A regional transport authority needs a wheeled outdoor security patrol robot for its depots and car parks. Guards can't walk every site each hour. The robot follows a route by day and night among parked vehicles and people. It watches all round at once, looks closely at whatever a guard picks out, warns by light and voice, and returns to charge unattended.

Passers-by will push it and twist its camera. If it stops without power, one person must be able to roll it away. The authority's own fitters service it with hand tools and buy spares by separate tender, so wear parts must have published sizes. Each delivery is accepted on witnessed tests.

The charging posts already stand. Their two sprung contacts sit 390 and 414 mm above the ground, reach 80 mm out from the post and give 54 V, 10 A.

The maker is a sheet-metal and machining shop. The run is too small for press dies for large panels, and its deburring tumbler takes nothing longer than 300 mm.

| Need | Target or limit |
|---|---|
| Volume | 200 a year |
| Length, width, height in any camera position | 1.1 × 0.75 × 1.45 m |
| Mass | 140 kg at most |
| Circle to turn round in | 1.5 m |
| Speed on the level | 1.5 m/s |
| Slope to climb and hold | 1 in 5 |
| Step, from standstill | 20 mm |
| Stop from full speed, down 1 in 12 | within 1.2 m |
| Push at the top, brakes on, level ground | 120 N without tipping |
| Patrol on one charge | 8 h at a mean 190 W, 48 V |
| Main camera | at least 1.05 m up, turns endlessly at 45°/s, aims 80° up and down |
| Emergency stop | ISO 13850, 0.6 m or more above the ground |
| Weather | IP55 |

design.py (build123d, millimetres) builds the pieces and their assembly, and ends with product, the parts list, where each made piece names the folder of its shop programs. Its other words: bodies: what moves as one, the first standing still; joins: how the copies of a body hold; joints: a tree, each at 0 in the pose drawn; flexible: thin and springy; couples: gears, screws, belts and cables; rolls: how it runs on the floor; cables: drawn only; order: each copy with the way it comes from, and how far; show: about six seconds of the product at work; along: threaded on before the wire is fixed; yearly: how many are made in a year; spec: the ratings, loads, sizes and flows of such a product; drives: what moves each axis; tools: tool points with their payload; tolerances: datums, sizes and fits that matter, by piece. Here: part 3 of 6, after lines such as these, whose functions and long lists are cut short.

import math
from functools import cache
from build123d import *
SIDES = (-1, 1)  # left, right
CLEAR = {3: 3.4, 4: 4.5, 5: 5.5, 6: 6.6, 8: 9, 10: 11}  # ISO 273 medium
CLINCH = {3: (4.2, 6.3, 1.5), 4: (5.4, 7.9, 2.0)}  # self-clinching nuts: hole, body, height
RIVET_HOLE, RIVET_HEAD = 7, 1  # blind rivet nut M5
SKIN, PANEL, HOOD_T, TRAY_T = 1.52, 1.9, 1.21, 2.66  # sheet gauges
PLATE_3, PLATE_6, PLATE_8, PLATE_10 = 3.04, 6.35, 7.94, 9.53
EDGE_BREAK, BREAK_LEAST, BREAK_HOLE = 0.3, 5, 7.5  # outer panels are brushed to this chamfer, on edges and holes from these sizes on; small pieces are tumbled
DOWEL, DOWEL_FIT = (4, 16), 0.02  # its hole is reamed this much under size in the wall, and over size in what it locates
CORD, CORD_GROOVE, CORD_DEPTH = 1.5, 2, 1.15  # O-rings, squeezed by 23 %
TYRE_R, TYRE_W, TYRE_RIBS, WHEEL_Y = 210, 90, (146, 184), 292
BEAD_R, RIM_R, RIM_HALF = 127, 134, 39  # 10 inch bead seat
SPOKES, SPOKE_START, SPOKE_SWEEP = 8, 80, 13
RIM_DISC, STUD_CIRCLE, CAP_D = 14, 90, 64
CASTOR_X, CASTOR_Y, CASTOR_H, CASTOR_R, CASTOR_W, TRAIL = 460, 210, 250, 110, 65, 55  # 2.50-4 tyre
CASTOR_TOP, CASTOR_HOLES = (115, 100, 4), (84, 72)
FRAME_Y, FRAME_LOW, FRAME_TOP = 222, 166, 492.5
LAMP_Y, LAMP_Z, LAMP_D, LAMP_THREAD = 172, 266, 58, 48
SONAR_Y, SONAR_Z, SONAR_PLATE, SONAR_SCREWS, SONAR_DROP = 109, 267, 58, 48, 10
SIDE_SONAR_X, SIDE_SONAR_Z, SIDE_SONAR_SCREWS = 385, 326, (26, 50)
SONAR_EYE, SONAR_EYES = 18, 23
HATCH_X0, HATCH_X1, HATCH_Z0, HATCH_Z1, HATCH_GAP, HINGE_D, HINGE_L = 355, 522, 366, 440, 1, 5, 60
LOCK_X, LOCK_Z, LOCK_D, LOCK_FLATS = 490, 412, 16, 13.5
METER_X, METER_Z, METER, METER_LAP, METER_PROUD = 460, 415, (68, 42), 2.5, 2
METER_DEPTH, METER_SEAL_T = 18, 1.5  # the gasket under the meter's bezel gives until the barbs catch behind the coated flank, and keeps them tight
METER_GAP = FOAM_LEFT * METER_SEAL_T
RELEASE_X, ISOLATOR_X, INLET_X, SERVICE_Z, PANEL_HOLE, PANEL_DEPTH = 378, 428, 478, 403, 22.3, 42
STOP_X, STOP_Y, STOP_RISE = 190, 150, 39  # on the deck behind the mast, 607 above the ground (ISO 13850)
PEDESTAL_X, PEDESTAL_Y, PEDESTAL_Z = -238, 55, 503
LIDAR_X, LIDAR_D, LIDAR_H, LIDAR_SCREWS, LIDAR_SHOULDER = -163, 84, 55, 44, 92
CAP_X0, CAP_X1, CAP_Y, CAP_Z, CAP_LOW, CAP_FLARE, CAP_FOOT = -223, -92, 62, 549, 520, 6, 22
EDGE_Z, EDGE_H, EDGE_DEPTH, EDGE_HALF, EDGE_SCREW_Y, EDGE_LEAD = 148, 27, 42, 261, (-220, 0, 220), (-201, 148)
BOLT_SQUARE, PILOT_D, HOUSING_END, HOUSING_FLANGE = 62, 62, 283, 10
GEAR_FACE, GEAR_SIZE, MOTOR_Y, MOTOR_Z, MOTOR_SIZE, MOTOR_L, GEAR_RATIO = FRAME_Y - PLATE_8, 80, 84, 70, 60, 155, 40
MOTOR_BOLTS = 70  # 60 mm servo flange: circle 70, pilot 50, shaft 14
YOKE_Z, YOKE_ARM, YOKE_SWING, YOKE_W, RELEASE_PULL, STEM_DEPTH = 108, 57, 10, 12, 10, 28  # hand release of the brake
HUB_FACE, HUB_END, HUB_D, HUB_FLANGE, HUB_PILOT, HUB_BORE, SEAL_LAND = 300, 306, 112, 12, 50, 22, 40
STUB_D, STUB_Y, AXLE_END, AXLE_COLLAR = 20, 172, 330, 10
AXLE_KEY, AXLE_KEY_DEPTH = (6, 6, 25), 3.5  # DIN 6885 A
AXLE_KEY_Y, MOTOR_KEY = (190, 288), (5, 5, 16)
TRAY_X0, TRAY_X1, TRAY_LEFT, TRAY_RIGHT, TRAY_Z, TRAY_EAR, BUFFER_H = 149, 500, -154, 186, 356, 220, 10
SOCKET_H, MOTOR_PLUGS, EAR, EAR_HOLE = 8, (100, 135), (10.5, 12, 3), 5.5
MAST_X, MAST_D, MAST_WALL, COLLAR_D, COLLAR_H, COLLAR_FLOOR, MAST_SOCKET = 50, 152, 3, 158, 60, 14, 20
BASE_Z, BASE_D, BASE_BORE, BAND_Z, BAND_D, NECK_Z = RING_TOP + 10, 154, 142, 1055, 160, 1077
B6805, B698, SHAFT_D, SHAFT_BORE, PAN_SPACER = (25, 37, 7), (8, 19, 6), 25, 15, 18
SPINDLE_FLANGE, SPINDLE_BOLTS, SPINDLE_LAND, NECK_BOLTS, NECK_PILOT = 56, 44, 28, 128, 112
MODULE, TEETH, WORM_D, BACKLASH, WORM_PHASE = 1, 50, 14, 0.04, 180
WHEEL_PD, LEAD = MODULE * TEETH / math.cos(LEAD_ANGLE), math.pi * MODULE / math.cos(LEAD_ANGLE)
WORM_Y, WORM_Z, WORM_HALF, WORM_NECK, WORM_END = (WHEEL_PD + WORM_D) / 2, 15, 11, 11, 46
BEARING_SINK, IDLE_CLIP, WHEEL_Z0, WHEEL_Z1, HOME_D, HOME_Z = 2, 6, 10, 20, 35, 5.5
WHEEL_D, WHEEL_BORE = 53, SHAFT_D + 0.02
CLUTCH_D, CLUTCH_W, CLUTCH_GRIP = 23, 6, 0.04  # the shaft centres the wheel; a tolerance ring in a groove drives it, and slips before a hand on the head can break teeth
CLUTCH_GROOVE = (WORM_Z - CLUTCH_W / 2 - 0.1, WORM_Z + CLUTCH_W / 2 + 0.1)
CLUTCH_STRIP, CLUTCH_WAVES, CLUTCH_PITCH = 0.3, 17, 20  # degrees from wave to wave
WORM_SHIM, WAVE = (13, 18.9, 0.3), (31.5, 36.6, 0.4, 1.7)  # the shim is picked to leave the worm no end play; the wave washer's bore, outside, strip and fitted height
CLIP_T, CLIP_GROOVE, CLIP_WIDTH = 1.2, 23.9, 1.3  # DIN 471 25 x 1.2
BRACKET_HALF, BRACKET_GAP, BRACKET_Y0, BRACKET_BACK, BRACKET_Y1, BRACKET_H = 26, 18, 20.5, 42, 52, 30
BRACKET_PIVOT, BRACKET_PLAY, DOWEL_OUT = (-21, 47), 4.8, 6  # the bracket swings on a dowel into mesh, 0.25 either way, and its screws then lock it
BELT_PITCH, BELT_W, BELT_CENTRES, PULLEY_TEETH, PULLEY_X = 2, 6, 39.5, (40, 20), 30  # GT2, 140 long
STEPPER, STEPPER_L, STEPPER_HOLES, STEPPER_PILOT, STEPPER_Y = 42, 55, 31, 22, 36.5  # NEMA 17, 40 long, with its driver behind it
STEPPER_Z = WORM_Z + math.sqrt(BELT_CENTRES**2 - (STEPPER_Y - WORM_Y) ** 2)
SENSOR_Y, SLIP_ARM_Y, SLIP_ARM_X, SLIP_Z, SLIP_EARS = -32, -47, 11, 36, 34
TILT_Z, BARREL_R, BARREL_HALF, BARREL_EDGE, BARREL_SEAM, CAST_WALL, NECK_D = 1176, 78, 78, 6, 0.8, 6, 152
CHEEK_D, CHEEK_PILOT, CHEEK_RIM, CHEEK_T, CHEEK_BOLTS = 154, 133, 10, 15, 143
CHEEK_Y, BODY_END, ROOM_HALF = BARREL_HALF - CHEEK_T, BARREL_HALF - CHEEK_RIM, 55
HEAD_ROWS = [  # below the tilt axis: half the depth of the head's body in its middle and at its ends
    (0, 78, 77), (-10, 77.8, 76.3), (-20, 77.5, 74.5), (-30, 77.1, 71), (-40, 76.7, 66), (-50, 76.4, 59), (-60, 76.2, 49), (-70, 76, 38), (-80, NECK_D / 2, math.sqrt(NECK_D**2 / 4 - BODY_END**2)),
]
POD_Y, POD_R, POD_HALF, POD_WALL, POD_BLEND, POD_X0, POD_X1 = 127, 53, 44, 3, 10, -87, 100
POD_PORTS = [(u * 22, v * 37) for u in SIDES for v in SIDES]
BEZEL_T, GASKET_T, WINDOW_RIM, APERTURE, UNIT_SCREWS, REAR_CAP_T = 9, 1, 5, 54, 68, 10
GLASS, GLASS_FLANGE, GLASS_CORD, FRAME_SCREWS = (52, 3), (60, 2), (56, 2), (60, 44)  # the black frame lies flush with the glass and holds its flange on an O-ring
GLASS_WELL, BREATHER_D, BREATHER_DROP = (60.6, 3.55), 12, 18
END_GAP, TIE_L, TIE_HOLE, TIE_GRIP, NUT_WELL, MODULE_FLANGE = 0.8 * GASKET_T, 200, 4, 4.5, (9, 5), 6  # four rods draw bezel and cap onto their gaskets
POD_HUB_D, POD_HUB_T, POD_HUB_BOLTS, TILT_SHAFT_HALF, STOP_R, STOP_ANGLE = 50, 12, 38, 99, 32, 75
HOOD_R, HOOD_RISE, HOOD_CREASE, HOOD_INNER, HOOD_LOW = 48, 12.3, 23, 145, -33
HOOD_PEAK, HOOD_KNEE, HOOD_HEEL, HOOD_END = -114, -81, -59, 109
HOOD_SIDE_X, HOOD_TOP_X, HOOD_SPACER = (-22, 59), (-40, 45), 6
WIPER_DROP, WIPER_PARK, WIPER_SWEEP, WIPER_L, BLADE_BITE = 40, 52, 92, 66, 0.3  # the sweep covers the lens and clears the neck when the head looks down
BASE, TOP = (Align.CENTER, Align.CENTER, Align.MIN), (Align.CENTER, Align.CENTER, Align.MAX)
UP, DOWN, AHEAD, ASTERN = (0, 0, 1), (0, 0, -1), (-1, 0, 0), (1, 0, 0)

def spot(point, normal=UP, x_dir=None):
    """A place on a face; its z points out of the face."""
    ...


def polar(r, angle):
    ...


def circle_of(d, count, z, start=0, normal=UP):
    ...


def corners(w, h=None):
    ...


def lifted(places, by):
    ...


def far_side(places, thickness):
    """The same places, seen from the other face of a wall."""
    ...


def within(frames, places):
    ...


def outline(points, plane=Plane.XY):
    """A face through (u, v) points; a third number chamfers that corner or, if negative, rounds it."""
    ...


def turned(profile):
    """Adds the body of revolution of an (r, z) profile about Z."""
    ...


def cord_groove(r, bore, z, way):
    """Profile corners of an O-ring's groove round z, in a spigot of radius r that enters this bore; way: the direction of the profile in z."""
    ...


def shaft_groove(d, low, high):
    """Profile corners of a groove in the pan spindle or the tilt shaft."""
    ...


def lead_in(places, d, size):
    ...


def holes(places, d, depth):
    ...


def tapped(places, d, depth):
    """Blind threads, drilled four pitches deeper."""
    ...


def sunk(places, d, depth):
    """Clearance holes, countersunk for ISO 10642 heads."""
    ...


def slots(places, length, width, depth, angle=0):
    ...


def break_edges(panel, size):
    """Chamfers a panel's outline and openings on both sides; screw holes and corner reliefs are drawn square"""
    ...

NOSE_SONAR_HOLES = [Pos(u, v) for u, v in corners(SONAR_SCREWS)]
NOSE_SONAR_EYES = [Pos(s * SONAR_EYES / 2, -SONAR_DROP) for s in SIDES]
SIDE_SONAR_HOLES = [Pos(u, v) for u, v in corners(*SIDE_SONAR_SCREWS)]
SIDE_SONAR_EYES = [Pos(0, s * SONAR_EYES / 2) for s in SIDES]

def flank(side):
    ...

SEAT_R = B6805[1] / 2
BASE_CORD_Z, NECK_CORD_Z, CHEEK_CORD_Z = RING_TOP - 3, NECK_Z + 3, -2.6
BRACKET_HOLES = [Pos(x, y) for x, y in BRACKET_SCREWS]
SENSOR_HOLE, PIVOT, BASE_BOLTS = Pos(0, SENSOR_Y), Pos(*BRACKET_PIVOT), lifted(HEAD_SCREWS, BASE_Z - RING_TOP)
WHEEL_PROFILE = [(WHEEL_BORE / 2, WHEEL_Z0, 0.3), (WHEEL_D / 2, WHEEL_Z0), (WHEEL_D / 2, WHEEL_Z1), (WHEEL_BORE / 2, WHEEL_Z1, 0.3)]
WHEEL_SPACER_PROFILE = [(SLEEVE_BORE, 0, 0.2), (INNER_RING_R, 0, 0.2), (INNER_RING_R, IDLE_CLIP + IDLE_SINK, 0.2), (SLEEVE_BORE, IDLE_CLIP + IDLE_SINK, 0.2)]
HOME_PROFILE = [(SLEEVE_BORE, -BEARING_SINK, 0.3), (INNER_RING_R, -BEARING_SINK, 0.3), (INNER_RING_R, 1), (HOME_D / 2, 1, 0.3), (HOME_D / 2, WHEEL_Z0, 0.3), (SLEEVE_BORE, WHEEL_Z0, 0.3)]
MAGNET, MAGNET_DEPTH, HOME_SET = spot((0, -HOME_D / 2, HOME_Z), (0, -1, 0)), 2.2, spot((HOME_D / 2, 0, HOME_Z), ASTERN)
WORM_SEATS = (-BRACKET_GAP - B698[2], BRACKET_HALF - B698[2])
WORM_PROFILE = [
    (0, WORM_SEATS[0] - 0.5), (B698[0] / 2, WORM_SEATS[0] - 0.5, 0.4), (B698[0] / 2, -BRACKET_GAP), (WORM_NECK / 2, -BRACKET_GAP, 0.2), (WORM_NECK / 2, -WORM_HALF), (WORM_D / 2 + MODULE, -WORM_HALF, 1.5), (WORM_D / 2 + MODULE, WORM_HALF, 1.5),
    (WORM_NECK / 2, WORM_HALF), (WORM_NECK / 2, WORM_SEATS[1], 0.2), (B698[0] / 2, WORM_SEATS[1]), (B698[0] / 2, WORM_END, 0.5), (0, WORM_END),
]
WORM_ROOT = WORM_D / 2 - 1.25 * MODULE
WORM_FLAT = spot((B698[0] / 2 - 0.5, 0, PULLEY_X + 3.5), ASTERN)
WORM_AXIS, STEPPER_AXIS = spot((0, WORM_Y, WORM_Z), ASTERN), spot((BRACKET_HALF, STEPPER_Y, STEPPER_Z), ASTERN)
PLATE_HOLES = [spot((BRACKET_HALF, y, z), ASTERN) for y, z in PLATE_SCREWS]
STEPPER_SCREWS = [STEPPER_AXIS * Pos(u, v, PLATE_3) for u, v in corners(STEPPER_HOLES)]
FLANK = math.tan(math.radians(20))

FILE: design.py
def tooth_gap(h):
    """The gap that the worm's thread rolls out of the wheel, in a cut at h above their middle plane."""
    crest = math.sqrt((WORM_D / 2 + 1.25 * MODULE) ** 2 - h**2)
    root, pitch_r = WORM_Y - crest, WHEEL_PD / 2

    def flank(r, side):
        angles = []
        for y in (root + (r - root) * k / 40 for k in range(40)):
            half = LEAD / 4 + BACKLASH / 2 + (WORM_D / 2 - math.hypot(WORM_Y - y, h)) * FLANK
            skew, roll = LEAD * math.atan2(h, WORM_Y - y) / math.tau, math.acos(y / r)
            angles.append((half + side * skew) / pitch_r + abs(roll - r * math.sin(roll) / pitch_r))
        return Vector(*polar(r, 90 + side * math.degrees(max(angles))), WORM_Z + h)

    left, right = [[flank(root + (WHEEL_D / 2 + 0.2 - root) * k / 5, side) for k in range(6)] for side in SIDES]
    return Wire([Edge.make_spline(left), Edge.make_line(left[-1], right[-1]), Edge.make_spline(right[::-1]), Edge.make_line(right[0], left[0])])


@cache
def make_worm_wheel():
    """Throated, so that it bears on the worm along a line."""
    half = (WHEEL_Z1 - WHEEL_Z0) / 2 + 0.2
    gap = Solid.make_loft([tooth_gap(half * k / 2) for k in range(-2, 3)])
    with BuildPart() as wheel:
        turned(WHEEL_PROFILE)
        with Locations((0, 0, WORM_Z)):
            Torus(WORM_Y, WORM_D / 2 - MODULE, mode=Mode.SUBTRACT)
        with PolarLocations(0, TEETH):
            add(gap, mode=Mode.SUBTRACT)
    return wheel.part


def make_home_collar():
    """Fast on the shaft, so that the home switch still finds the head after the wheel has slipped."""
    with BuildPart() as collar:
        turned(HOME_PROFILE)
        holes([MAGNET], 3.1, MAGNET_DEPTH)
        holes([HOME_SET], 4, HOME_D / 2 - 10)
    return collar.part


def make_wheel_spacer():
    with BuildPart() as spacer:
        turned(WHEEL_SPACER_PROFILE)
    return spacer.part


def make_worm():
    start = -4.5 * LEAD
    groove = [(r, start + s * (LEAD / 4 + (r - WORM_D / 2) * FLANK)) for s in SIDES for r in (WORM_ROOT, WORM_D / 2 + 1.2 * MODULE)[::s]]
    one_turn = Solid.sweep(outline(groove, Plane.XZ), Wire([Edge.make_helix(LEAD, LEAD, WORM_D / 2, center=(0, 0, start))]), is_frenet=True)
    with BuildPart() as worm:
        turned(WORM_PROFILE)
        for k in range(9):
            add(Pos(0, 0, k * LEAD) * one_turn, mode=Mode.SUBTRACT)
        with Locations(WORM_FLAT):
            Box(10, 6.35, 2, align=BASE, mode=Mode.SUBTRACT)
    return worm.part


def make_worm_bracket():
    half, gap = BRACKET_HALF, BRACKET_GAP
    plan = [(-half, BRACKET_Y0), (-gap, BRACKET_Y0), (-gap, BRACKET_BACK, -5), (gap, BRACKET_BACK, -5), (gap, BRACKET_Y0), (half, BRACKET_Y0), (half, BRACKET_Y1), (-half, BRACKET_Y1)]
    with BuildPart() as bracket:
        extrude(outline(plan), amount=BRACKET_H)
        holes([WORM_AXIS * Pos(0, 0, half)], B698[1], half - WORM_SEATS[0] + WORM_SHIM[2])
        holes([WORM_AXIS], 15, half)
        chamfer(bracket.faces().sort_by(Axis.X)[-1].inner_wires()[0].edges(), 0.5)
        tapped(far_side(BRACKET_HOLES, 0), 4, 12)
        holes(far_side([PIVOT], 0), DOWEL[0] + DOWEL_FIT, DOWEL_OUT + 2)
        holes(far_side([PIVOT], 0), DOWEL[0] - 0.1, DOWEL_OUT + 3)
        tapped(PLATE_HOLES[:2], 3, 7)
        holes(PLATE_HOLES[2:], 3, half - gap)
    return bracket.part


def make_motor_plate():
    face, top, y0, y1 = BRACKET_HALF + PLATE_3, STEPPER_Z + STEPPER / 2, STEPPER_Y - STEPPER / 2, STEPPER_Y + STEPPER / 2
    with BuildPart() as plate:
        extrude(outline([(y0 + 3, 1, -3), (y1 - 4, 1, -3), (y1, BRACKET_H, -3), (y1, top + 1, -3), (y0, top + 1, -3), (y0, BRACKET_H, -3)], Plane.YZ.offset(face)), amount=-PLATE_3)
        holes([WORM_AXIS * Pos(0, 0, face)], 15, PLATE_3)
        holes(lifted(PLATE_HOLES, PLATE_3), CLEAR[3], PLATE_3)
        slots(STEPPER_SCREWS, CLEAR[3] + 1.6, CLEAR[3], PLATE_3, 90)  # the motor slides to tighten the belt
        slots([STEPPER_AXIS * Pos(0, 0, PLATE_3)], STEPPER_PILOT + 2.2, STEPPER_PILOT + 0.6, PLATE_3, 90)
    return plate.part


# ---- Head; the origin lies where pan and tilt axes cross ----

NECK_FOOT, LEDGE_Z = NECK_Z - TILT_Z, HEAD_ROWS[-1][0]
BARREL_ENDS = [spot((0, s * BODY_END, 0), (0, s, 0)) for s in SIDES]
CHEEK_SCREWS = circle_of(CHEEK_BOLTS, 6, 0, 30)
NECK_THREADS = circle_of(NECK_BOLTS, 4, NECK_FOOT, 0, DOWN)
CHEEK_PROFILE = [
    (SEAT_R, 0, 0.5), (CHEEK_PILOT / 2 - 0.03, 0, 0.6), *cord_groove(CHEEK_PILOT / 2 - 0.03, CHEEK_PILOT, CHEEK_CORD_Z, -1),
    (CHEEK_PILOT / 2 - 0.03, CHEEK_RIM - CHEEK_T), (CHEEK_D / 2, CHEEK_RIM - CHEEK_T, 0.3), (CHEEK_D / 2, -CHEEK_T, -BARREL_EDGE),
    (17.5, -CHEEK_T, 0.5), (17.5, 4 - CHEEK_T), (16.5, 4 - CHEEK_T), (16.5, -BEARING_SINK - B6805[2]), (SEAT_R, -BEARING_SINK - B6805[2]),
]
CHEEK_OUTSIDE, CHEEK_BORE_DEPTH = far_side([Location()], CHEEK_T), 4.5
CHEEK_HOLES, CHEEK_BRACKET_SCREWS = within(CHEEK_OUTSIDE, CHEEK_SCREWS), far_side(BRACKET_HOLES, CHEEK_T)
CHEEK_STOPS = within(CHEEK_OUTSIDE, [Pos(*polar(STOP_R, s * STOP_ANGLE)) for s in SIDES])
TILT_DRIVE, IDLE_CHEEK = spot((0, CHEEK_Y, 0), (0, -1, 0)), spot((0, -CHEEK_Y, 0), (0, 1, 0))
TILT_CLIPS = (WHEEL_Z1, 2 * CHEEK_Y - IDLE_CLIP - CLIP_WIDTH)
TILT_ENDS = (CHEEK_Y - TILT_SHAFT_HALF, CHEEK_Y + TILT_SHAFT_HALF)
TILT_SHAFT_PROFILE = [
    (SHAFT_BORE / 2, TILT_ENDS[0], 0.5), (SHAFT_D / 2, TILT_ENDS[0], 1),
    *shaft_groove(CLUTCH_D, *CLUTCH_GROOVE), *[corner for z in TILT_CLIPS for corner in shaft_groove(CLIP_GROOVE, z, z + CLIP_WIDTH)],
    (SHAFT_D / 2, TILT_ENDS[1], 1), (SHAFT_BORE / 2, TILT_ENDS[1], 0.5),
]
POD_HUB_Y = POD_Y - POD_HALF + POD_WALL
TILT_FLATS = [spot((SHAFT_D / 2 - 1, 0, CHEEK_Y + s * (POD_HUB_Y + POD_HUB_T / 2)), ASTERN) for s in SIDES]
TILT_CABLE_HOLE, CABLE_HOLE = spot((0, -SHAFT_D / 2, CHEEK_Y + 12), (0, -1, 0)), 12


def head_section(z, middle, end, wall, half, behind=True):
    """A level cut through the head's body: two arcs, joined at y = +-half."""
    r = (BODY_END**2 + (middle - end) ** 2) / (2 * (middle - end))
    x = middle - r + math.sqrt((r - wall) ** 2 - half**2)
    front, rear = [[(s * x, s * half, z), (s * (middle - wall), 0, z), (s * x, -s * half, z)] for s in SIDES]
    if not behind:
        return Wire([Edge.make_three_point_arc(*front), *Wire.make_polygon([front[2], (0, half, z), (0, -half, z), front[0]], close=False).edges()])
    return Wire([Edge.make_three_point_arc(*front), Edge.make_line(front[2], rear[0]), Edge.make_three_point_arc(*rear), Edge.make_line(rear[2], front[0])])


@cache
def head_form(wall, half):
    """The barrel, flowing into the round neck; with a wall, the room inside."""
    crown = Solid.revolve(Face(head_section(*HEAD_ROWS[0], wall, half, behind=False)), 180, Axis.Y)
    return Solid.make_loft([head_section(*row, wall, half) for row in HEAD_ROWS]).fuse(crown, tol=1e-4)


def barrel_seams():
    """A V groove across the barrel's front and back, level with the tilt axis."""
    _, middle, end = HEAD_ROWS[0]
    r = (BODY_END**2 + (middle - end) ** 2) / (2 * (middle - end))
    axis, vee = Axis((middle - r, 0, 0), UP), outline([(middle - BARREL_SEAM, 0), (middle + BARREL_SEAM, -2 * BARREL_SEAM), (middle + BARREL_SEAM, 2 * BARREL_SEAM)], Plane.XZ)
    groove = Solid.revolve(vee.rotate(axis, -2), 4, axis)
    return [groove, groove.rotate(Axis.Z, 180)]


def head_room():
    room = head_form(CAST_WALL, ROOM_HALF)
    return room.fillet(3, [edge for edge in room.edges() if abs(edge.center().Y) > ROOM_HALF - 0.1 and edge.geom_type != GeomType.LINE])


def make_head_body():
    with BuildPart() as body:
        add(head_form(0, BODY_END + 5))
        add(barrel_seams(), mode=Mode.SUBTRACT)
        with Locations(*BARREL_ENDS):
            Box(3 * BARREL_R, 3 * BARREL_R, CHEEK_RIM, align=BASE, mode=Mode.SUBTRACT)
        with Locations((0, 0, NECK_FOOT)):
            Cylinder(NECK_D / 2, LEDGE_Z - NECK_FOOT, align=BASE)
        add(head_room(), mode=Mode.SUBTRACT)
        holes(BARREL_ENDS, CHEEK_PILOT, BODY_END - ROOM_HALF + 1)
        lead_in(BARREL_ENDS, CHEEK_PILOT, 0.8)
        tapped(within(BARREL_ENDS, CHEEK_SCREWS), 4, 8)
        holes([spot((0, 0, NECK_FOOT), DOWN)], NECK_PILOT, LEDGE_Z - NECK_FOOT + 1)
        lead_in([spot((0, 0, NECK_FOOT), DOWN)], NECK_PILOT, 0.8)
        tapped(NECK_THREADS, 5, 10.5)
    return body.part


def make_tilt_cheek():
    with BuildPart() as cheek:
        turned(CHEEK_PROFILE)
        holes(CHEEK_HOLES, CLEAR[4], CHEEK_RIM)
        holes(CHEEK_HOLES + CHEEK_BRACKET_SCREWS, 8, CHEEK_BORE_DEPTH)
        holes(CHEEK_BRACKET_SCREWS, BRACKET_PLAY, CHEEK_T)
        holes([PIVOT], DOWEL[0] - DOWEL_FIT, CHEEK_T)
        tapped(CHEEK_STOPS, 4, 10)
        tapped([SENSOR_HOLE], 3, 6)
    return cheek.part


def make_tilt_shaft():
    with BuildPart() as shaft:
        turned(TILT_SHAFT_PROFILE)
        with Locations(*TILT_FLATS):
            Box(20, 9.525, 2, align=BASE, mode=Mode.SUBTRACT)
        holes([TILT_CABLE_HOLE], CABLE_HOLE, SHAFT_D / 2)
    return shaft.part


# ---- Camera and lamp housings; the origin lies on the tilt axis, in the housing's middle ----

POD_HUB_PROFILE = [(SHAFT_D / 2 + 0.015, 0, 0.5), (POD_HUB_D / 2, 0, 0.5), (POD_HUB_D / 2, POD_HUB_T, 0.5), (SHAFT_D / 2 + 0.015, POD_HUB_T, 0.5)]
POD_HUB_THREADS = circle_of(POD_HUB_BOLTS, 4, POD_HUB_T, 45)
POD_HUB_SET = spot((POD_HUB_D / 2, 0, POD_HUB_T / 2), ASTERN)
POD_FRONT, POD_BACK = spot((POD_X0, 0, 0), AHEAD, (0, -1, 0)), spot((POD_X1, 0, 0), ASTERN)
PORT_HOLES = [Pos(u, v) for u, v in POD_PORTS]
UNIT_HOLES = [Pos(s * UNIT_SCREWS / 2, 0) for s in SIDES]
WINDOW_SEAT = BEZEL_T - PLATE_3
FRAME_HOLES, BREATHER = [Pos(u, v, WINDOW_SEAT) for u, v in corners(*FRAME_SCREWS)], Pos(0, -BREATHER_DROP, REAR_CAP_T)
POD_ENDS = lifted([POD_FRONT, POD_BACK], -END_GAP)
HOOD_TOP = [spot((x, 0, POD_R)) for x in HOOD_TOP_X]
WIPER_AT, POD_STOP = Pos(0, -WIPER_DROP), Pos(-STOP_R, 0)


def pod_inner(side):
    return spot((0, -side * POD_HALF, 0), (0, -side, 0))


def hood_side(side):
    return [spot((x, side * POD_HALF, -3), (0, side, 0)) for x in HOOD_SIDE_X]


def pod_outline(inset=0):
    with BuildSketch() as shape:
        Circle(POD_R - inset)
        Rectangle(2 * (POD_HALF - inset), 3 * POD_R, mode=Mode.INTERSECT)
        fillet([v for v in shape.vertices() if abs(v.Y) > 1], POD_BLEND - inset)
    return shape.sketch.faces()[0]


def pod_section():
    """The extruded section, with four hollow ribs for the tie rods."""
    with BuildSketch() as room:
        add(pod_outline(POD_WALL))
        for u, v in POD_PORTS:
            with Locations((u * 1.15, v * 1.15)):
                SlotCenterToCenter(0.3 * math.hypot(u, v), TIE_HOLE + 5, rotation=math.degrees(math.atan2(v, u)), mode=Mode.SUBTRACT)
    ways = [Wire([Edge.make_circle(TIE_HOLE / 2, Plane(port))]) for port in PORT_HOLES]
    return Face(pod_outline().outer_wire(), [room.sketch.faces()[0].outer_wire(), *ways])

def pod(side):
    extrude(POD_ENDS[1] * pod_section(), amount=POD_X1 - POD_X0 - 2 * END_GAP, dir=AHEAD)
    holes([pod_inner(side)], SHAFT_D + 0.5, POD_WALL)
    holes(within([pod_inner(side)], circle_of(POD_HUB_BOLTS, 4, 0, 45)), CLEAR[4], POD_WALL)
    holes([pod_inner(side) * POD_STOP], 4, POD_WALL)
    holes(hood_side(side), 3, POD_WALL)
    holes(HOOD_TOP, 3, POD_WALL + 0.5)


def make_lamp_housing():
    with BuildPart() as housing:
        pod(-1)
    return housing.part


def make_camera_housing():
    with BuildPart() as housing:
        pod(1)
    return housing.part


def make_end_gasket():
    with BuildPart() as gasket:
        extrude(pod_section(), amount=GASKET_T, dir=UP)
    return gasket.part


def make_housing_hub():
    with BuildPart() as hub:
        turned(POD_HUB_PROFILE)
        holes(POD_HUB_THREADS, 4, POD_HUB_T)
        holes([POD_HUB_SET], 6, POD_HUB_D / 2 - 10)
    return hub.part


def bezel_form():
    extrude(pod_outline(), amount=BEZEL_T)
    extrude(Pos(0, 0, WINDOW_SEAT) * pod_outline(WINDOW_RIM - 0.3), amount=BEZEL_T, mode=Mode.SUBTRACT)
    holes([Pos(0, 0, WINDOW_SEAT)], APERTURE, WINDOW_SEAT)
    holes([Pos(0, 0, WINDOW_SEAT)], *GLASS_WELL)
    holes(lifted(PORT_HOLES + UNIT_HOLES, WINDOW_SEAT) + FRAME_HOLES, 3, WINDOW_SEAT)  # thread lock seals them


def make_lamp_bezel():
    with BuildPart() as bezel:
        bezel_form()
    return bezel.part


def make_camera_bezel():
    with BuildPart() as bezel:
        bezel_form()
        holes([WIPER_AT * Pos(0, 0, WINDOW_SEAT)], 8, WINDOW_SEAT)
    return bezel.part


def frame_form():
    extrude(Pos(0, 0, WINDOW_SEAT) * pod_outline(WINDOW_RIM), amount=PLATE_3)
    holes([Pos(0, 0, BEZEL_T)], GLASS[0] + 0.4, PLATE_3)
    sunk(lifted(FRAME_HOLES, PLATE_3), 3, PLATE_3)


def make_lamp_frame():
    with BuildPart() as frame:
        frame_form()
    return frame.part


def make_camera_frame():
    with BuildPart() as frame:
        frame_form()
        holes([WIPER_AT * Pos(0, 0, BEZEL_T)], 4, PLATE_3)
    return frame.part


def make_rear_cap():
    with BuildPart() as cap:
        extrude(pod_outline(), amount=REAR_CAP_T)
        chamfer(cap.edges().group_by(Axis.Z)[-1], 2.5)
        holes(lifted(PORT_HOLES, REAR_CAP_T), CLEAR[3], REAR_CAP_T)
        holes(lifted(PORT_HOLES, REAR_CAP_T), *NUT_WELL)
        holes([BREATHER], BREATHER_D, REAR_CAP_T)
    return cap.part


def hood(side):
    """A rolled roof, a crease and a flat skirt on the outer side; the front is cut back from a peak."""
    crease_r = 2.5 * HOOD_T
    place = lambda x, p: Vector(x, side * p[0], p[1])
    on_roof = lambda angle, r=HOOD_R: Vector(*polar(r, angle)) + Vector(0, HOOD_RISE)
    out, down = Vector(*polar(1, HOOD_CREASE)), Vector(*polar(1, HOOD_CREASE - 90))
    eave = on_roof(HOOD_CREASE)
    land = eave + down * ((POD_HALF + HOOD_T - crease_r - eave.X + crease_r * out.X) / down.X)
    centre = land - out * crease_r
    skirt = centre + Vector(crease_r, 0)
    arc = Edge.make_three_point_arc(*[place(HOOD_END, tuple(on_roof(a))) for a in (HOOD_CREASE, 90, HOOD_INNER)])
    rake = Vector(eave.Y - HOOD_RISE - HOOD_R, 0, HOOD_PEAK - HOOD_KNEE)
    ahead = Plane((HOOD_KNEE, 0, eave.Y), z_dir=rake) * Solid.make_cylinder(200, 100)
    roof = Face.extrude(arc, (HOOD_PEAK - HOOD_END - 10, 0, 0)).cut(ahead).faces()[0]
    outward = roof.normal_at(place(0, tuple(on_roof(90)))).Z
    add(Solid.thicken(roof, -outward * HOOD_T))
    inner = lambda p, n: p - n * HOOD_T
    middle = Vector(*polar(1, HOOD_CREASE / 2))
    ends = lambda *points: [place(HOOD_END, tuple(p)) for p in points]
    edges = [
        Edge.make_three_point_arc(*ends(land, centre + middle * crease_r, skirt)),
        Edge.make_three_point_arc(*ends(inner(land, out), centre + middle * (crease_r - HOOD_T), inner(skirt, Vector(1, 0)))),
        Edge.make_line(*ends(skirt, inner(skirt, Vector(1, 0)))),
        *Wire.make_polygon(ends(land, eave, inner(eave, out), inner(land, out)), close=False).edges(),
    ]
    extrude(Face(Wire(edges)), amount=HOOD_END - HOOD_KNEE, dir=AHEAD)
    flat = outline([(HOOD_KNEE, skirt.Y), (HOOD_HEEL, HOOD_LOW, -3), (HOOD_END, HOOD_LOW, -3), (HOOD_END, skirt.Y)], Plane.XZ.offset(-side * POD_HALF))
    extrude(flat, amount=HOOD_T, dir=(0, side, 0))
    holes(lifted(hood_side(side), HOOD_T), CLEAR[3], HOOD_T)
    holes(lifted(HOOD_TOP, HOOD_SPACER + 2), CLEAR[3], 3)


def make_left_hood(edge=EDGE_BREAK):
    with BuildPart() as shade:
        hood(-1)
        break_edges(shade.part, edge)
    return shade.part


def make_right_hood(edge=EDGE_BREAK):
    with BuildPart() as shade:
        hood(1)
        break_edges(shade.part, edge)
    return shade.part


# ---- Standard parts ----

KEY_SIZE = {3: 2.5, 4: 3, 5: 4, 6: 5, 8: 6, 10: 8}
CAP_HEAD = {3: 5.5, 4: 7, 5: 8.5, 6: 10, 8: 13, 10: 16}


def hexagon(across, height, z=0, mode=Mode.ADD):
    with BuildSketch(Plane.XY.offset(z)) as shape:
        RegularPolygon(across / 2, 6, major_radius=False)
    extrude(shape.sketch, amount=height, mode=mode)


@cache
def make_screw(standard, d, length):
    head = {
        "ISO4762": [(d / 2, 0), (CAP_HEAD[d] / 2, 0), (CAP_HEAD[d] / 2, d, 0.1 * d), (0, d)],
        "ISO7380": [(d / 2, 0), (0.95 * d, 0), (0.95 * d, 0.15 * d), (0.75 * d, 0.38 * d), (0.39 * d, 0.55 * d), (0, 0.55 * d)],
        "ISO10642": [(d / 2, -0.62 * d), (1.12 * d, 0), (0, 0)],
    }.get(standard, [(d / 2, 0), (0, 0)])
    with BuildPart() as screw:
        turned([(0, -length), (d / 2, -length, min(0.12 * d, 0.6)), *head])
        if standard != "ROD":
            hexagon({"ISO4762": KEY_SIZE[d], "ISO4026": d / 2}.get(standard, 0.62 * d), -0.45 * d, head[-1][1], Mode.SUBTRACT)
    return screw.part


@cache
def make_nut(d, across, height):
    with BuildPart() as nut:
        hexagon(across, height)
        holes([Pos(0, 0, height)], d, height)
    return nut.part


def make_lock_nut():
    with BuildPart() as nut:
        add(make_nut(16, 24, 14.8))
        turned([(8, 14.8), (11.3, 14.8), (11.3, 19.6, 1.7), (8, 19.6)])
    return nut.part


@cache
def make_insert():
    with BuildPart() as insert:
        turned([(2, -8), (2.5, -8), (2.5, 0), (2, 0)])
    return insert.part


@cache
def make_ring(bore, outside, width):
    with BuildPart() as ring:
        turned([(bore / 2, 0), (outside / 2, 0), (outside / 2, width), (bore / 2, width)])
    return ring.part


def make_inner_ring(bore, outside, width):
    return make_ring(bore, bore + 0.32 * (outside - bore), width)


def make_outer_ring(bore, outside, width):
    return make_ring(bore + 0.32 * (outside - bore) + 0.6, outside, width)


@cache
def make_lip_seal(bore, outside, width):
    r, wall = bore / 2, (outside - bore) / 8
    with BuildPart() as seal:
        turned([(r + wall, 0), (outside / 2, 0), (outside / 2, width), (outside / 2 - wall, width), (outside / 2 - wall, wall), (r + 2 * wall, wall), (r + wall, 0.85 * width), (r, 0.7 * width)])
    return seal.part


@cache
def make_circlip(bore, outside, thickness):
    with BuildPart() as clip:
        with BuildSketch():
            Circle(outside / 2)
            Circle(bore / 2, mode=Mode.SUBTRACT)
            Rectangle(4.2, outside, align=(Align.CENTER, Align.MAX), mode=Mode.SUBTRACT)
        extrude(amount=thickness)
    return clip.part


def make_spiral_ring(bore, outside, thickness):
    """Two turns of flat wire, with an end on each face."""
    with BuildPart() as ring:
        add(make_ring(bore, outside, thickness))
        with Locations((0, 0, 0), (0, 0, thickness)):
            Box(6, outside, thickness / 2, align=(Align.CENTER, Align.MAX, Align.CENTER), mode=Mode.SUBTRACT)
    return ring.part


def make_wave_washer():
    bore, outside, strip, height = WAVE
    rims = [Edge.make_spline([Vector(*polar(d / 2, a), (height - strip) / 2 * (1 + math.cos(math.radians(3 * a)))) for a in range(0, 360, 10)], periodic=True) for d in (bore, outside)]
    with BuildPart() as washer:
        extrude(Face.make_surface_from_curves(*rims), amount=strip, dir=UP)
    return washer.part


def make_tolerance_ring():
    """A split ring of corrugated strip."""
    low, high = (CLUTCH_D - CLUTCH_GRIP) / 2, (WHEEL_BORE + CLUTCH_GRIP) / 2 - CLUTCH_STRIP
    inside = [(r, CLUTCH_PITCH * (k + n / 4)) for k in range(CLUTCH_WAVES + 1) for n, r in enumerate((low, low, high, high))][:-2]
    with BuildPart() as ring:
        extrude(outline([*[polar(r, a) for r, a in inside], *[polar(r + CLUTCH_STRIP, a) for r, a in inside[::-1]]]), amount=CLUTCH_W)
    return ring.part


@cache
def make_dowel():
    with BuildPart() as pin:
        turned([(0, 0), (DOWEL[0] / 2, 0, 0.4), (DOWEL[0] / 2, DOWEL[1], 0.4), (0, DOWEL[1])])
    return pin.part


@cache
def make_breather():
    with BuildPart() as plug:
        turned([(0, -REAR_CAP_T), (BREATHER_D / 2, -REAR_CAP_T, 0.8), (BREATHER_D / 2, 0), (7.5, 0), (7.5, 6, 1), (0, 6)])
        hexagon(16, 4)
        holes([Pos(0, 0, 3)], 6, REAR_CAP_T + 3)
    return plug.part


@cache
def make_key(w, h, length):
    with BuildPart() as key:
        with BuildSketch():
            SlotOverall(length, w)
        extrude(amount=h)
    return key.part


@cache
def make_clinch_nut(d):
    hole, body, height = CLINCH[d]
    with BuildPart() as nut:
        turned([(d / 2, -0.9), (hole / 2, -0.9), (hole / 2, 0), (body / 2, 0), (body / 2, height), (d / 2, height)])
    return nut.part


@cache
def make_rivet_nut():
    with BuildPart() as nut:
        turned([(2.5, -12), (RIVET_HOLE / 2, -12), (RIVET_HOLE / 2, 0), (5, 0), (5, RIVET_HEAD), (2.8, RIVET_HEAD), (2.8, -6.5), (2.5, -6.5)])
    return nut.part


@cache
def make_rod(d, length):
    with BuildPart() as rod:
        Cylinder(d / 2, length, align=BASE)
    return rod.part


@cache
def make_mast_ring():
    with BuildPart() as ring:
        Torus(MAST_D / 2 + 1.3, 1.5)
    return ring.part


@cache
def make_grommet(hole, bore, sheet):
    r = hole / 2
    with BuildPart() as grommet:
        turned([(bore / 2, 1.5), (r + 1.5, 1.5, 0.6), (r + 1.5, 0), (r, 0), (r, -sheet), (r + 0.6, -sheet), (r + 0.6, -sheet - 1.5, 0.6), (bore / 2, -sheet - 1.5)])
    return grommet.part


@cache
def make_sponge(w, length, thickness):
    with BuildPart() as strip:
        Box(w, length, thickness, align=BASE)
    return strip.part


@cache
def make_o_ring(bore, cord=CORD):
    with BuildPart() as ring:
        Torus((bore + cord) / 2, cord / 2)
    return ring.part


@cache
def make_access_plug():
    with BuildPart() as plug:
        turned([(0, 0), (6.3, 0, 0.8), (6.3, -9), (3.5, -9), (3.5, -3), (0, -3)])
    return plug.part


def make_cable_bush():
    r = CABLE_HOLE / 2
    with BuildPart() as bush:
        turned([(r - 1, 1, 0.4), (r + 1, 1), (r + 1, 0), (r + 0.1, 0), (r + 0.1, -5.5, 0.3), (r - 1, -5.5, 0.4)])
    return bush.part


@cache
def make_buffer():
    with BuildPart() as buffer:
        turned([(0, -15), (2.5, -15), (2.5, 0), (8, 0), (8, BUFFER_H), (2.5, BUFFER_H), (2.5, BUFFER_H - 7), (0, BUFFER_H - 7)])
    return buffer.part


# ---- Bought units: wheels and drives ----

def mirrored(half):
    """A profile that is the same on both sides of z = 0."""
    return [*half, *[(r, -z, *rest) for r, z, *rest in half[::-1]]]


def tread(r, half, count, shoulder):
    """Cuts the notches of a block tread."""
    for s in SIDES:
        with PolarLocations(0, count, 90 * s / count):
            with Locations(Pos(r - shoulder / 2, 0, s * 0.78 * half) * Rot(0, -s * 40, 0) * Rot(s * 12, 0, 0)):
                Box(0.75 * shoulder, 0.023 * r, 0.8 * half, mode=Mode.SUBTRACT)
    with PolarLocations(r, count):
        Box(7, 3, 0.55 * half, rotation=(30, 0, 0), mode=Mode.SUBTRACT)


@cache
def make_tyre():
    half = TYRE_W / 2
    crown = [(TYRE_R - 2.5, 15), (TYRE_R - 6, 15), (TYRE_R - 5.5, 11), (TYRE_R - 1, 11)]
    outer = [(BEAD_R, 24), (BEAD_R, 33), (RIM_R + 0.2, 33), (RIM_R + 2, 39), (165, half + 1.5, -60), (TYRE_R - 13, half - 6, -22), *crown]
    inner = [(BEAD_R + 10, 24), (165, half - 7, -20), (TYRE_R - 18, 27, -12), (TYRE_R - 12, 8)]
    with BuildPart() as tyre:
        turned([*outer, (TYRE_R, 4), (TYRE_R, -4), *[(r, -z, *rest) for r, z, *rest in outer[::-1]], *[(r, -z, *rest) for r, z, *rest in inner], *inner[::-1]])
        with Locations(*[(0, 0, s * (half - 3.5)) for s in SIDES]):
            for r in TYRE_RIBS:
                Torus(r, 1.5)
        tread(TYRE_R, half, 44, 16)
    return tyre.part


@cache
def make_rim():
    seat, face, well = HUB_FACE - WHEEL_Y, RIM_HALF - 1, BEAD_R - 10
    outer = [(RIM_R, RIM_HALF, -2), (RIM_R, 33), (BEAD_R, 33), (BEAD_R, 16), (well, 8)]
    inner = [(BEAD_R - 4, RIM_HALF, -2), (BEAD_R - 5, 18), (well - 4, 10)]
    line = [(30, 3.5, 1), (55, 2.2, 0.62), (85, 3.5, 0.3), (108, 6.5, 0.08), (BEAD_R - 2, 15, 0)]  # radius, half width, share of the sweep
    edge = lambda s: [polar(r, SPOKE_START - SPOKE_SWEEP * sweep + s * math.degrees(half / r)) for r, half, sweep in line]
    with BuildPart() as rim:
        turned(mirrored(outer) + mirrored(inner)[::-1])
        turned([(HUB_PILOT / 2, seat), (60, seat), (60, seat + RIM_DISC, 2), (32, seat + RIM_DISC), (32, face), (HUB_PILOT / 2, face), *[(HUB_PILOT / 2 + dr, face - dz) for dr, dz in ((0, 10), (1, 10), (1, 14), (0, 14))]])
        with BuildSketch(mode=Mode.PRIVATE) as spoke:
            with BuildLine():
                Spline(*edge(1))
                Spline(*edge(-1))
                Line(edge(1)[0], edge(-1)[0])
                Line(edge(1)[-1], edge(-1)[-1])
            make_face()
        with BuildSketch(Plane.XY.offset(face - 0.5)) as spokes:
            with PolarLocations(0, SPOKES):
                add(spoke.sketch)
        extrude(spokes.sketch, amount=seat + 10 - face)
        holes(circle_of(STUD_CIRCLE, 4, seat + RIM_DISC), CLEAR[10], RIM_DISC)
    return rim.part


@cache
def make_wheel_cap():
    r = HUB_PILOT / 2 - 0.05
    with BuildPart() as cap:
        turned([(r - 1.5, -13), (r - 0.5, -13), (r + 0.6, -10.6), (r + 0.6, -10.05), (r, -10.05), (r, 0), (CAP_D / 2 - 1, 0), (CAP_D / 2 - 1, 5, -3), (0, 7), (0, 4), (r - 1.5, 2.5)])
        with PolarLocations(r, 8):
            Box(8, 9, 14, align=TOP, mode=Mode.SUBTRACT)
    return cap.part


@cache
def make_castor_head():
    w, l, t = CASTOR_TOP
    with BuildPart() as head:
        with BuildSketch(Plane.XY.offset(CASTOR_H)):
            RectangleRounded(w, l, 10)
        extrude(amount=-t)
        turned([(0, CASTOR_H - 1), (36, CASTOR_H - 1), (38, 233.1), (8, 233.1), (8, 223.9), (13, 223.9), (13, 220), (0, 220)])
        holes([Pos(u, v, CASTOR_H) for u, v in corners(*CASTOR_HOLES)], CLEAR[10], t)
    return head.part


@cache
def make_castor_fork():
    half = CASTOR_W / 2 + 4.5
    leg = [(-24, 229, -4), (32, 229, -4), (TRAIL + 22, CASTOR_R - 16, -14), (TRAIL - 10, CASTOR_R - 21, -14)]
    with BuildPart() as fork:
        extrude(outline(leg, Plane.XZ), amount=half + 4, both=True)
        fillet(fork.edges().filter_by(Axis.X).group_by(Axis.Z)[-1], 3.5)
        with Locations((TRAIL, 0, 224)):
            Box(200, 2 * half, 200, align=TOP, mode=Mode.SUBTRACT)
        with Locations((0, 0, 226)):
            Cylinder(41, 7, align=BASE)
        holes([Pos(0, 0, 233)], 16.1, 10)
        with Locations(spot((TRAIL, 0, CASTOR_R), (0, 1, 0))):
            Cylinder(6, 2 * half + 26)
        with BuildSketch(*[Plane(spot((TRAIL, s * (half + 4), CASTOR_R), (0, s, 0))) for s in SIDES]):
            RegularPolygon(10, 6)
        extrude(amount=7)
    return fork.part


@cache
def make_castor_rim():
    with BuildPart() as rim:
        turned(mirrored([(6.05, 36.8), (16, 36.8, 1), (16, 3), (47, 3, -4), (47, 26), (60, 29, 0.5), (60, 26), (51, 23)]))
    return rim.part


@cache
def make_castor_tyre():
    half = CASTOR_W / 2
    with BuildPart() as tyre:
        turned(mirrored([(51, 23), (60, 26), (62, 29), (82, half + 1, -25), (CASTOR_R - 5, half - 5, -12), (CASTOR_R, 5)]))
        tread(CASTOR_R, half, 30, 11)
    return tyre.part


GEAR_THREADS = [Pos(u, v, GEAR_FACE) for u, v in corners(BOLT_SQUARE)]
MOTOR_AT = spot((0, MOTOR_Z, MOTOR_Y), (0, 1, 0))
MOTOR_SCREWS = circle_of(MOTOR_BOLTS, 4, 0, 45)
YOKE = spot((0, 0, YOKE_Z), AHEAD, UP)
YOKE_STOPS = [YOKE * Rot(0, 0, angle) * Pos(YOKE_ARM / 2, s * (YOKE_W / 2 + 2)) for s, angle in zip(SIDES, (0, YOKE_SWING))]


@cache
def make_gearbox():
    with BuildPart() as case:
        with BuildSketch(Plane.XY.offset(GEAR_FACE), Plane.XY.offset(MOTOR_Y + GEAR_SIZE / 2)):
            RectangleRounded(GEAR_SIZE, GEAR_SIZE, 5)
        extrude(amount=-20)
        with Locations((0, 0, MOTOR_Y)):
            Box(GEAR_SIZE - 2, GEAR_SIZE - 2, GEAR_SIZE)
            Cylinder(GEAR_SIZE / 2 - 2, GEAR_FACE - MOTOR_Y - 1, align=BASE)
        with Locations(MOTOR_AT):
            Box(MOTOR_SIZE + 2, MOTOR_SIZE + 2, MOTOR_Z / 2, align=TOP)
        holes([Pos(0, 0, GEAR_FACE)], PILOT_D, 4)
        holes([Pos(0, 0, GEAR_FACE)], 35.2, GEAR_FACE - MOTOR_Y + 14.1)
        holes(GEAR_THREADS, 8, 16)
        holes([MOTOR_AT], 50, 3.5)
        holes([MOTOR_AT], 24.2, MOTOR_Z)
        holes(within([MOTOR_AT], MOTOR_SCREWS), 5, 12)
    return case.part


@cache
def make_gearbox_output():
    end = FRAME_Y - AXLE_COLLAR
    with BuildPart() as shaft:
        turned([(0, MOTOR_Y - 14), (17.5, MOTOR_Y - 14), (17.5, end), (STUB_D / 2, end, 0.5), (STUB_D / 2, STUB_Y - 3), (0, STUB_Y - 3)])
        with Locations((0, 6.4, end)):
            Box(AXLE_KEY[0], 12.8, end - STUB_Y, align=TOP, mode=Mode.SUBTRACT)
    return shaft.part


@cache
def make_gearbox_input():
    with BuildPart() as sleeve:
        turned([(0, 17.7 - MOTOR_Z), (12, 17.7 - MOTOR_Z), (12, -6), (7, -6), (7, -30), (0, -30)])
        with Locations((0, 4.65, -6)):
            Box(MOTOR_KEY[0], 9.3, 24, align=TOP, mode=Mode.SUBTRACT)
    return sleeve.part


@cache
def make_servo_motor():
    with BuildPart() as motor:
        with BuildSketch():
            RectangleRounded(MOTOR_SIZE, MOTOR_SIZE, 4)
        extrude(amount=8)
        with BuildSketch():
            Rectangle(MOTOR_SIZE, MOTOR_SIZE)
            with Locations(*corners(MOTOR_SIZE)):
                Circle(13.5, mode=Mode.SUBTRACT)
        extrude(amount=MOTOR_L)
        Cylinder(25, 3, align=TOP)
        with Locations(*[spot((0, MOTOR_SIZE / 2, z), (0, 1, 0)) for z in MOTOR_PLUGS]):
            Cylinder(9, 12, align=BASE)
        with Locations(YOKE):
            Cylinder(3, MOTOR_SIZE + 10)
        with Locations(*YOKE_STOPS):
            Cylinder(2, MOTOR_SIZE + 8)
        with Locations((0, MOTOR_SIZE / 2 - 2, MOTOR_L)):
            Box(16, 4, YOKE_Z + YOKE_ARM - MOTOR_L + 5, align=BASE)  # the cable's sheath bears here
        holes([spot((0, MOTOR_SIZE / 2, YOKE_Z + YOKE_ARM), (0, 1, 0))], 6, 4)
        turned_room = [(0, -3), (7.1, -3), (7.1, 11.9), (16.3, 11.9), (16.3, 82.1), (0, 82.1)]
        revolve(outline(turned_room, Plane.XZ), Axis.Z, mode=Mode.SUBTRACT)
        holes(lifted(MOTOR_SCREWS, 8), CLEAR[5], 8)
    return motor.part


@cache
def make_release_yoke():
    """Pulled over, it lifts the brake's armature; the brake's springs bring it back."""
    inside = MOTOR_SIZE + 0.4
    with BuildPart() as yoke:
        with Locations((-YOKE_W / 2, 0)):
            Box(YOKE_ARM + YOKE_W / 2 + 3, YOKE_W, inside + 6, align=(Align.MIN, Align.CENTER, Align.CENTER))
        Box(2 * (YOKE_ARM - 3), YOKE_W, inside, mode=Mode.SUBTRACT)
        Cylinder(3.05, inside + 6, mode=Mode.SUBTRACT)
    return yoke.part


@cache
def make_servo_rotor():
    with BuildPart() as rotor:
        turned([(0, -30), (7, -30, 0.5), (7, 12), (16, 12), (16, 82), (0, 82)])
        with Locations((0, 6.5, -18)):
            Box(*MOTOR_KEY)
    return rotor.part


@cache
def make_stepper():
    with BuildPart() as motor:
        extrude(outline([(u * STEPPER / 2, v * STEPPER / 2, 4) for u, v in ((1, -1), (1, 1), (-1, 1), (-1, -1))]), amount=-STEPPER_L)
        Cylinder(STEPPER_PILOT / 2, 2, align=BASE)
        revolve(outline([(0, 2), (2.55, 2), (2.55, -5.9), (11.2, -5.9), (11.2, -34.1), (0, -34.1)], Plane.XZ), Axis.Z, mode=Mode.SUBTRACT)
        holes([Pos(u, v) for u, v in corners(STEPPER_HOLES)], 3, 4.5)
    return motor.part


@cache
def make_stepper_rotor():
    with BuildPart() as rotor:
        turned([(0, -34), (11, -34), (11, -6), (2.5, -6), (2.5, 22, 0.3), (0, 22)])
        with Locations((2, 0, 5)):
            Box(1, 5, 17, align=(Align.MIN, Align.CENTER, Align.MIN), mode=Mode.SUBTRACT)
    return rotor.part


def pulley_r(teeth):
    return teeth * BELT_PITCH / (2 * math.pi) - 0.254


@cache
def make_pulley(teeth, bore, hub):
    r = pulley_r(teeth)
    with BuildPart() as pulley:
        turned([(bore / 2, 0), (hub / 2, 0), (hub / 2, 7), (r + 2, 7), (r + 2, 8), (r, 8), (r, 15), (r + 2, 15), (r + 2, 16), (bore / 2, 16)])
        with Locations((0, 0, 11.5)), PolarLocations(r - 0.15, teeth):
            Cylinder(0.6, 7, mode=Mode.SUBTRACT)
        holes([spot((hub / 2, 0, 3.5), ASTERN)], 4, hub / 2)
    return pulley.part


@cache
def make_belt():
    def loop(extra):
        r1, r2 = (pulley_r(teeth) + extra for teeth in PULLEY_TEETH)
        a = math.degrees(math.acos((r1 - r2) / BELT_CENTRES))
        big, small = [polar(r1, t) for t in (a, 180, -a)], [Vector(BELT_CENTRES, 0) + polar(r2, t) for t in (-a, 0, a)]
        return Wire([Edge.make_three_point_arc(*big), Edge.make_line(big[-1], small[0]), Edge.make_three_point_arc(*small), Edge.make_line(small[-1], big[0])])

    with BuildPart() as belt:
        extrude(Face(loop(0.8), [loop(0)]), amount=BELT_W / 2, both=True)
    return belt.part


@cache
def make_home_sensor():
    with BuildPart() as sensor:
        with Locations((0, 4)):
            Box(10, 19, 8.5, align=BASE)
        holes([Pos(0, 0, 8.5)], CLEAR[3], 8.5)
    return sensor.part


def make_slip_ring():
    with BuildPart() as stator:
        with BuildSketch():
            RectangleRounded(SLIP_EARS + 10, 22, 5)
        extrude(amount=2.5)
        Cylinder(11, 36, align=BASE)
        holes([Pos(s * SLIP_EARS / 2, 0, 2.5) for s in SIDES], CLEAR[3], 2.5)
        holes([spot((0, 0, 0), DOWN)], 10.1, 28.1)
    return stator.part


def make_slip_rotor():
    with BuildPart() as rotor:
        turned([(0, 28), (5, 28), (5, -19, 0.5), (0, -19)])
    return rotor.part


# ---- Bought units: sensors, lamps and fittings ----

@cache
def make_headlamp():
    with BuildPart() as lamp:
        turned([(0, -30), (22, -30, 2), (22, -14), (LAMP_THREAD / 2, -14), (LAMP_THREAD / 2, 0), (LAMP_D / 2, 0), (LAMP_D / 2, 5, -2), (26, 5), (26, 3), (0, 3)])
        with Locations((0, 0, 3)), Locations((0, 0), *[polar(16, 60 * k) for k in range(6)]):
            Cone(2.5, 7.5, 8, align=TOP, mode=Mode.SUBTRACT)
    return lamp.part


def sonar(size, screws, eyes, proud):
    with Locations((0, 0, -SKIN)):
        Box(*size, 20, align=TOP)
    with Locations(*lifted(eyes, -SKIN)):
        Cylinder(SONAR_EYE / 2, SKIN + proud, align=BASE)
    with BuildSketch(*[Plane(eye * Pos(0, 0, proud)) for eye in eyes]) as groove:
        Circle(7.4)
        Circle(6.4, mode=Mode.SUBTRACT)
    extrude(groove.sketch, amount=-1, mode=Mode.SUBTRACT)
    holes(lifted(screws, -SKIN), 3, 9)


@cache
def make_nose_sonar():
    with BuildPart() as unit:
        sonar((SONAR_PLATE - 2, SONAR_PLATE - 2), NOSE_SONAR_HOLES, NOSE_SONAR_EYES, SKIN + 0.5)
    return unit.part


@cache
def make_side_sonar():
    with BuildPart() as unit:
        sonar([size + 8 for size in SIDE_SONAR_SCREWS], SIDE_SONAR_HOLES, SIDE_SONAR_EYES, 0.5)
    return unit.part


def make_lidar():
    r, shoulder = LIDAR_D / 2, CAP_Z - SKIN - PEDESTAL_Z
    with BuildPart() as lidar:
        turned([(0, 0), (r, 0), (r, 3), (r - 2, 4), (r - 2, 16), (r, 17), (LIDAR_SHOULDER / 2, 21), (LIDAR_SHOULDER / 2, shoulder), (r, shoulder), (r, LIDAR_H, 1), (0, LIDAR_H)])
        holes([spot((u, v, 0), DOWN) for u, v in corners(LIDAR_SCREWS)], 4, 10)
    return lidar.part


def make_edge_carrier():
    with BuildPart() as carrier:
        Box(EDGE_H - 3, 2 * EDGE_HALF, 9, align=BASE)
        holes([spot((-4, y, 0), DOWN) for y in EDGE_SCREW_Y], 5, 8.5)
    return carrier.part


def make_safety_edge():
    half = EDGE_H / 2
    with BuildPart() as edge:
        extrude(outline([(-half + 2, 9), (half - 2, 9), (half, 16, -6), (half, EDGE_DEPTH, -8), (-half, EDGE_DEPTH, -8), (-half, 16, -6)], Plane.XZ), amount=EDGE_HALF, both=True)
    return edge.part


def make_fixed_leaf():
    with BuildPart() as leaf:
        hinge_leaf(-1, [s * (HINGE_L * 3 / 8 + 0.05) for s in SIDES], HINGE_L / 4 - 0.1)
        Cylinder(1.25, HINGE_L)
    return leaf.part


def make_moving_leaf():
    with BuildPart() as leaf:
        hinge_leaf(1, [0], HINGE_L / 2)
        Cylinder(1.3, HINGE_L, mode=Mode.SUBTRACT)
    return leaf.part


def hinge_leaf(side, knuckles, length):
    face = SKIN - 0.5
    with Locations((side * 10.5, face + 0.6)):
        Box(15, 1.2, HINGE_L)
    with Locations(*[(0, 0, z) for z in knuckles]):
        Cylinder(HINGE_D / 2, length)
        with Locations((side * 2, face + 0.6)):
            Box(4, 1.2, length)


def make_lock_barrel():
    with BuildPart() as barrel:
        Cylinder(LOCK_D / 2, 12, align=TOP)
        Box(LOCK_D, LOCK_FLATS, 24, mode=Mode.INTERSECT)
        turned([(0, 0), (10.5, 0), (10.5, 3.5, 1.5), (0, 3.5)])
        holes([Pos(0, 0, 3.5)], 10.1, 15.5)
        holes([Pos(0, 0, 3.5)], 12.1, 3)
    return barrel.part


def make_lock_plug():
    with BuildPart() as plug:
        turned([(0, -12.1), (5, -12.1), (5, 0.55), (6, 0.55), (6, 3.5), (0, 3.5)])
        Box(7, 7, 14.1, align=TOP)
        with Locations((0, 0, 3.5)):
            Box(1.6, 7, 6, align=TOP, mode=Mode.SUBTRACT)
        holes([spot((0, 0, -14.1), DOWN)], 4, 7)
    return plug.part


def make_lock_cam():
    reach, tip = HATCH_X1 - LOCK_X + 7, -SKIN
    with BuildPart() as cam:
        extrude(outline([(-7, -14.1), (20, -14.1), (20, tip - 2), (reach, tip - 2), (reach, tip, 1), (18, tip), (18, -12.1), (-7, -12.1)], Plane.XZ), amount=6.5, both=True)
        Box(7.05, 7.05, 30, mode=Mode.SUBTRACT)
    return cam.part


def meter_bezel():
    with BuildSketch(Plane.XY.offset(METER_GAP)) as shape:
        RectangleRounded(*[size + 2 * METER_LAP for size in METER], 2)
    return shape.sketch


def make_battery_meter():
    with BuildPart() as meter:
        with Locations((0, 0, METER_GAP)):
            Box(*METER, METER_GAP + METER_DEPTH, align=TOP)
        with Locations(*[(s * METER[0] / 2, 0) for s in SIDES]):
            Box(6, 14, 15, align=TOP, mode=Mode.SUBTRACT)
        for s in SIDES:
            arm = [(-1.2, -15), (0, -15), (0.8, -SKIN - 1), (0.8, -SKIN - 0.05), (-0.4, -SKIN - 0.05)]
            extrude(outline([(s * (METER[0] / 2 + u), z) for u, z in arm], Plane.XZ), amount=5, both=True)
        extrude(meter_bezel(), amount=METER_PROUD - METER_GAP)
        chamfer(meter.edges().filter_by(Axis.Z).group_by(Axis.Z)[0], 1)
    return meter.part


def make_meter_gasket():
    with BuildPart() as gasket:
        extrude(meter_bezel(), amount=-METER_SEAL_T)
        with Locations((0, 0, METER_GAP)):
            Box(*METER, METER_SEAL_T, align=TOP, mode=Mode.SUBTRACT)
    return gasket.part


@cache
def make_panel_body(collar):
    """A switch or socket for a 22 mm hole."""
    with BuildPart() as body:
        turned([(0, -PANEL_DEPTH), (10, -PANEL_DEPTH, 1), (10, -15), (11, -15), (11, 0), (14.5, 0), (14.5, collar, 1), (0, collar)])
    return body.part


def make_stop_head():
    with BuildPart() as head:
        turned([(0, 11), (10, 11), (10, 20), (20, 22), (20, STOP_RISE - 3, -6), (0, STOP_RISE)])
    return head.part
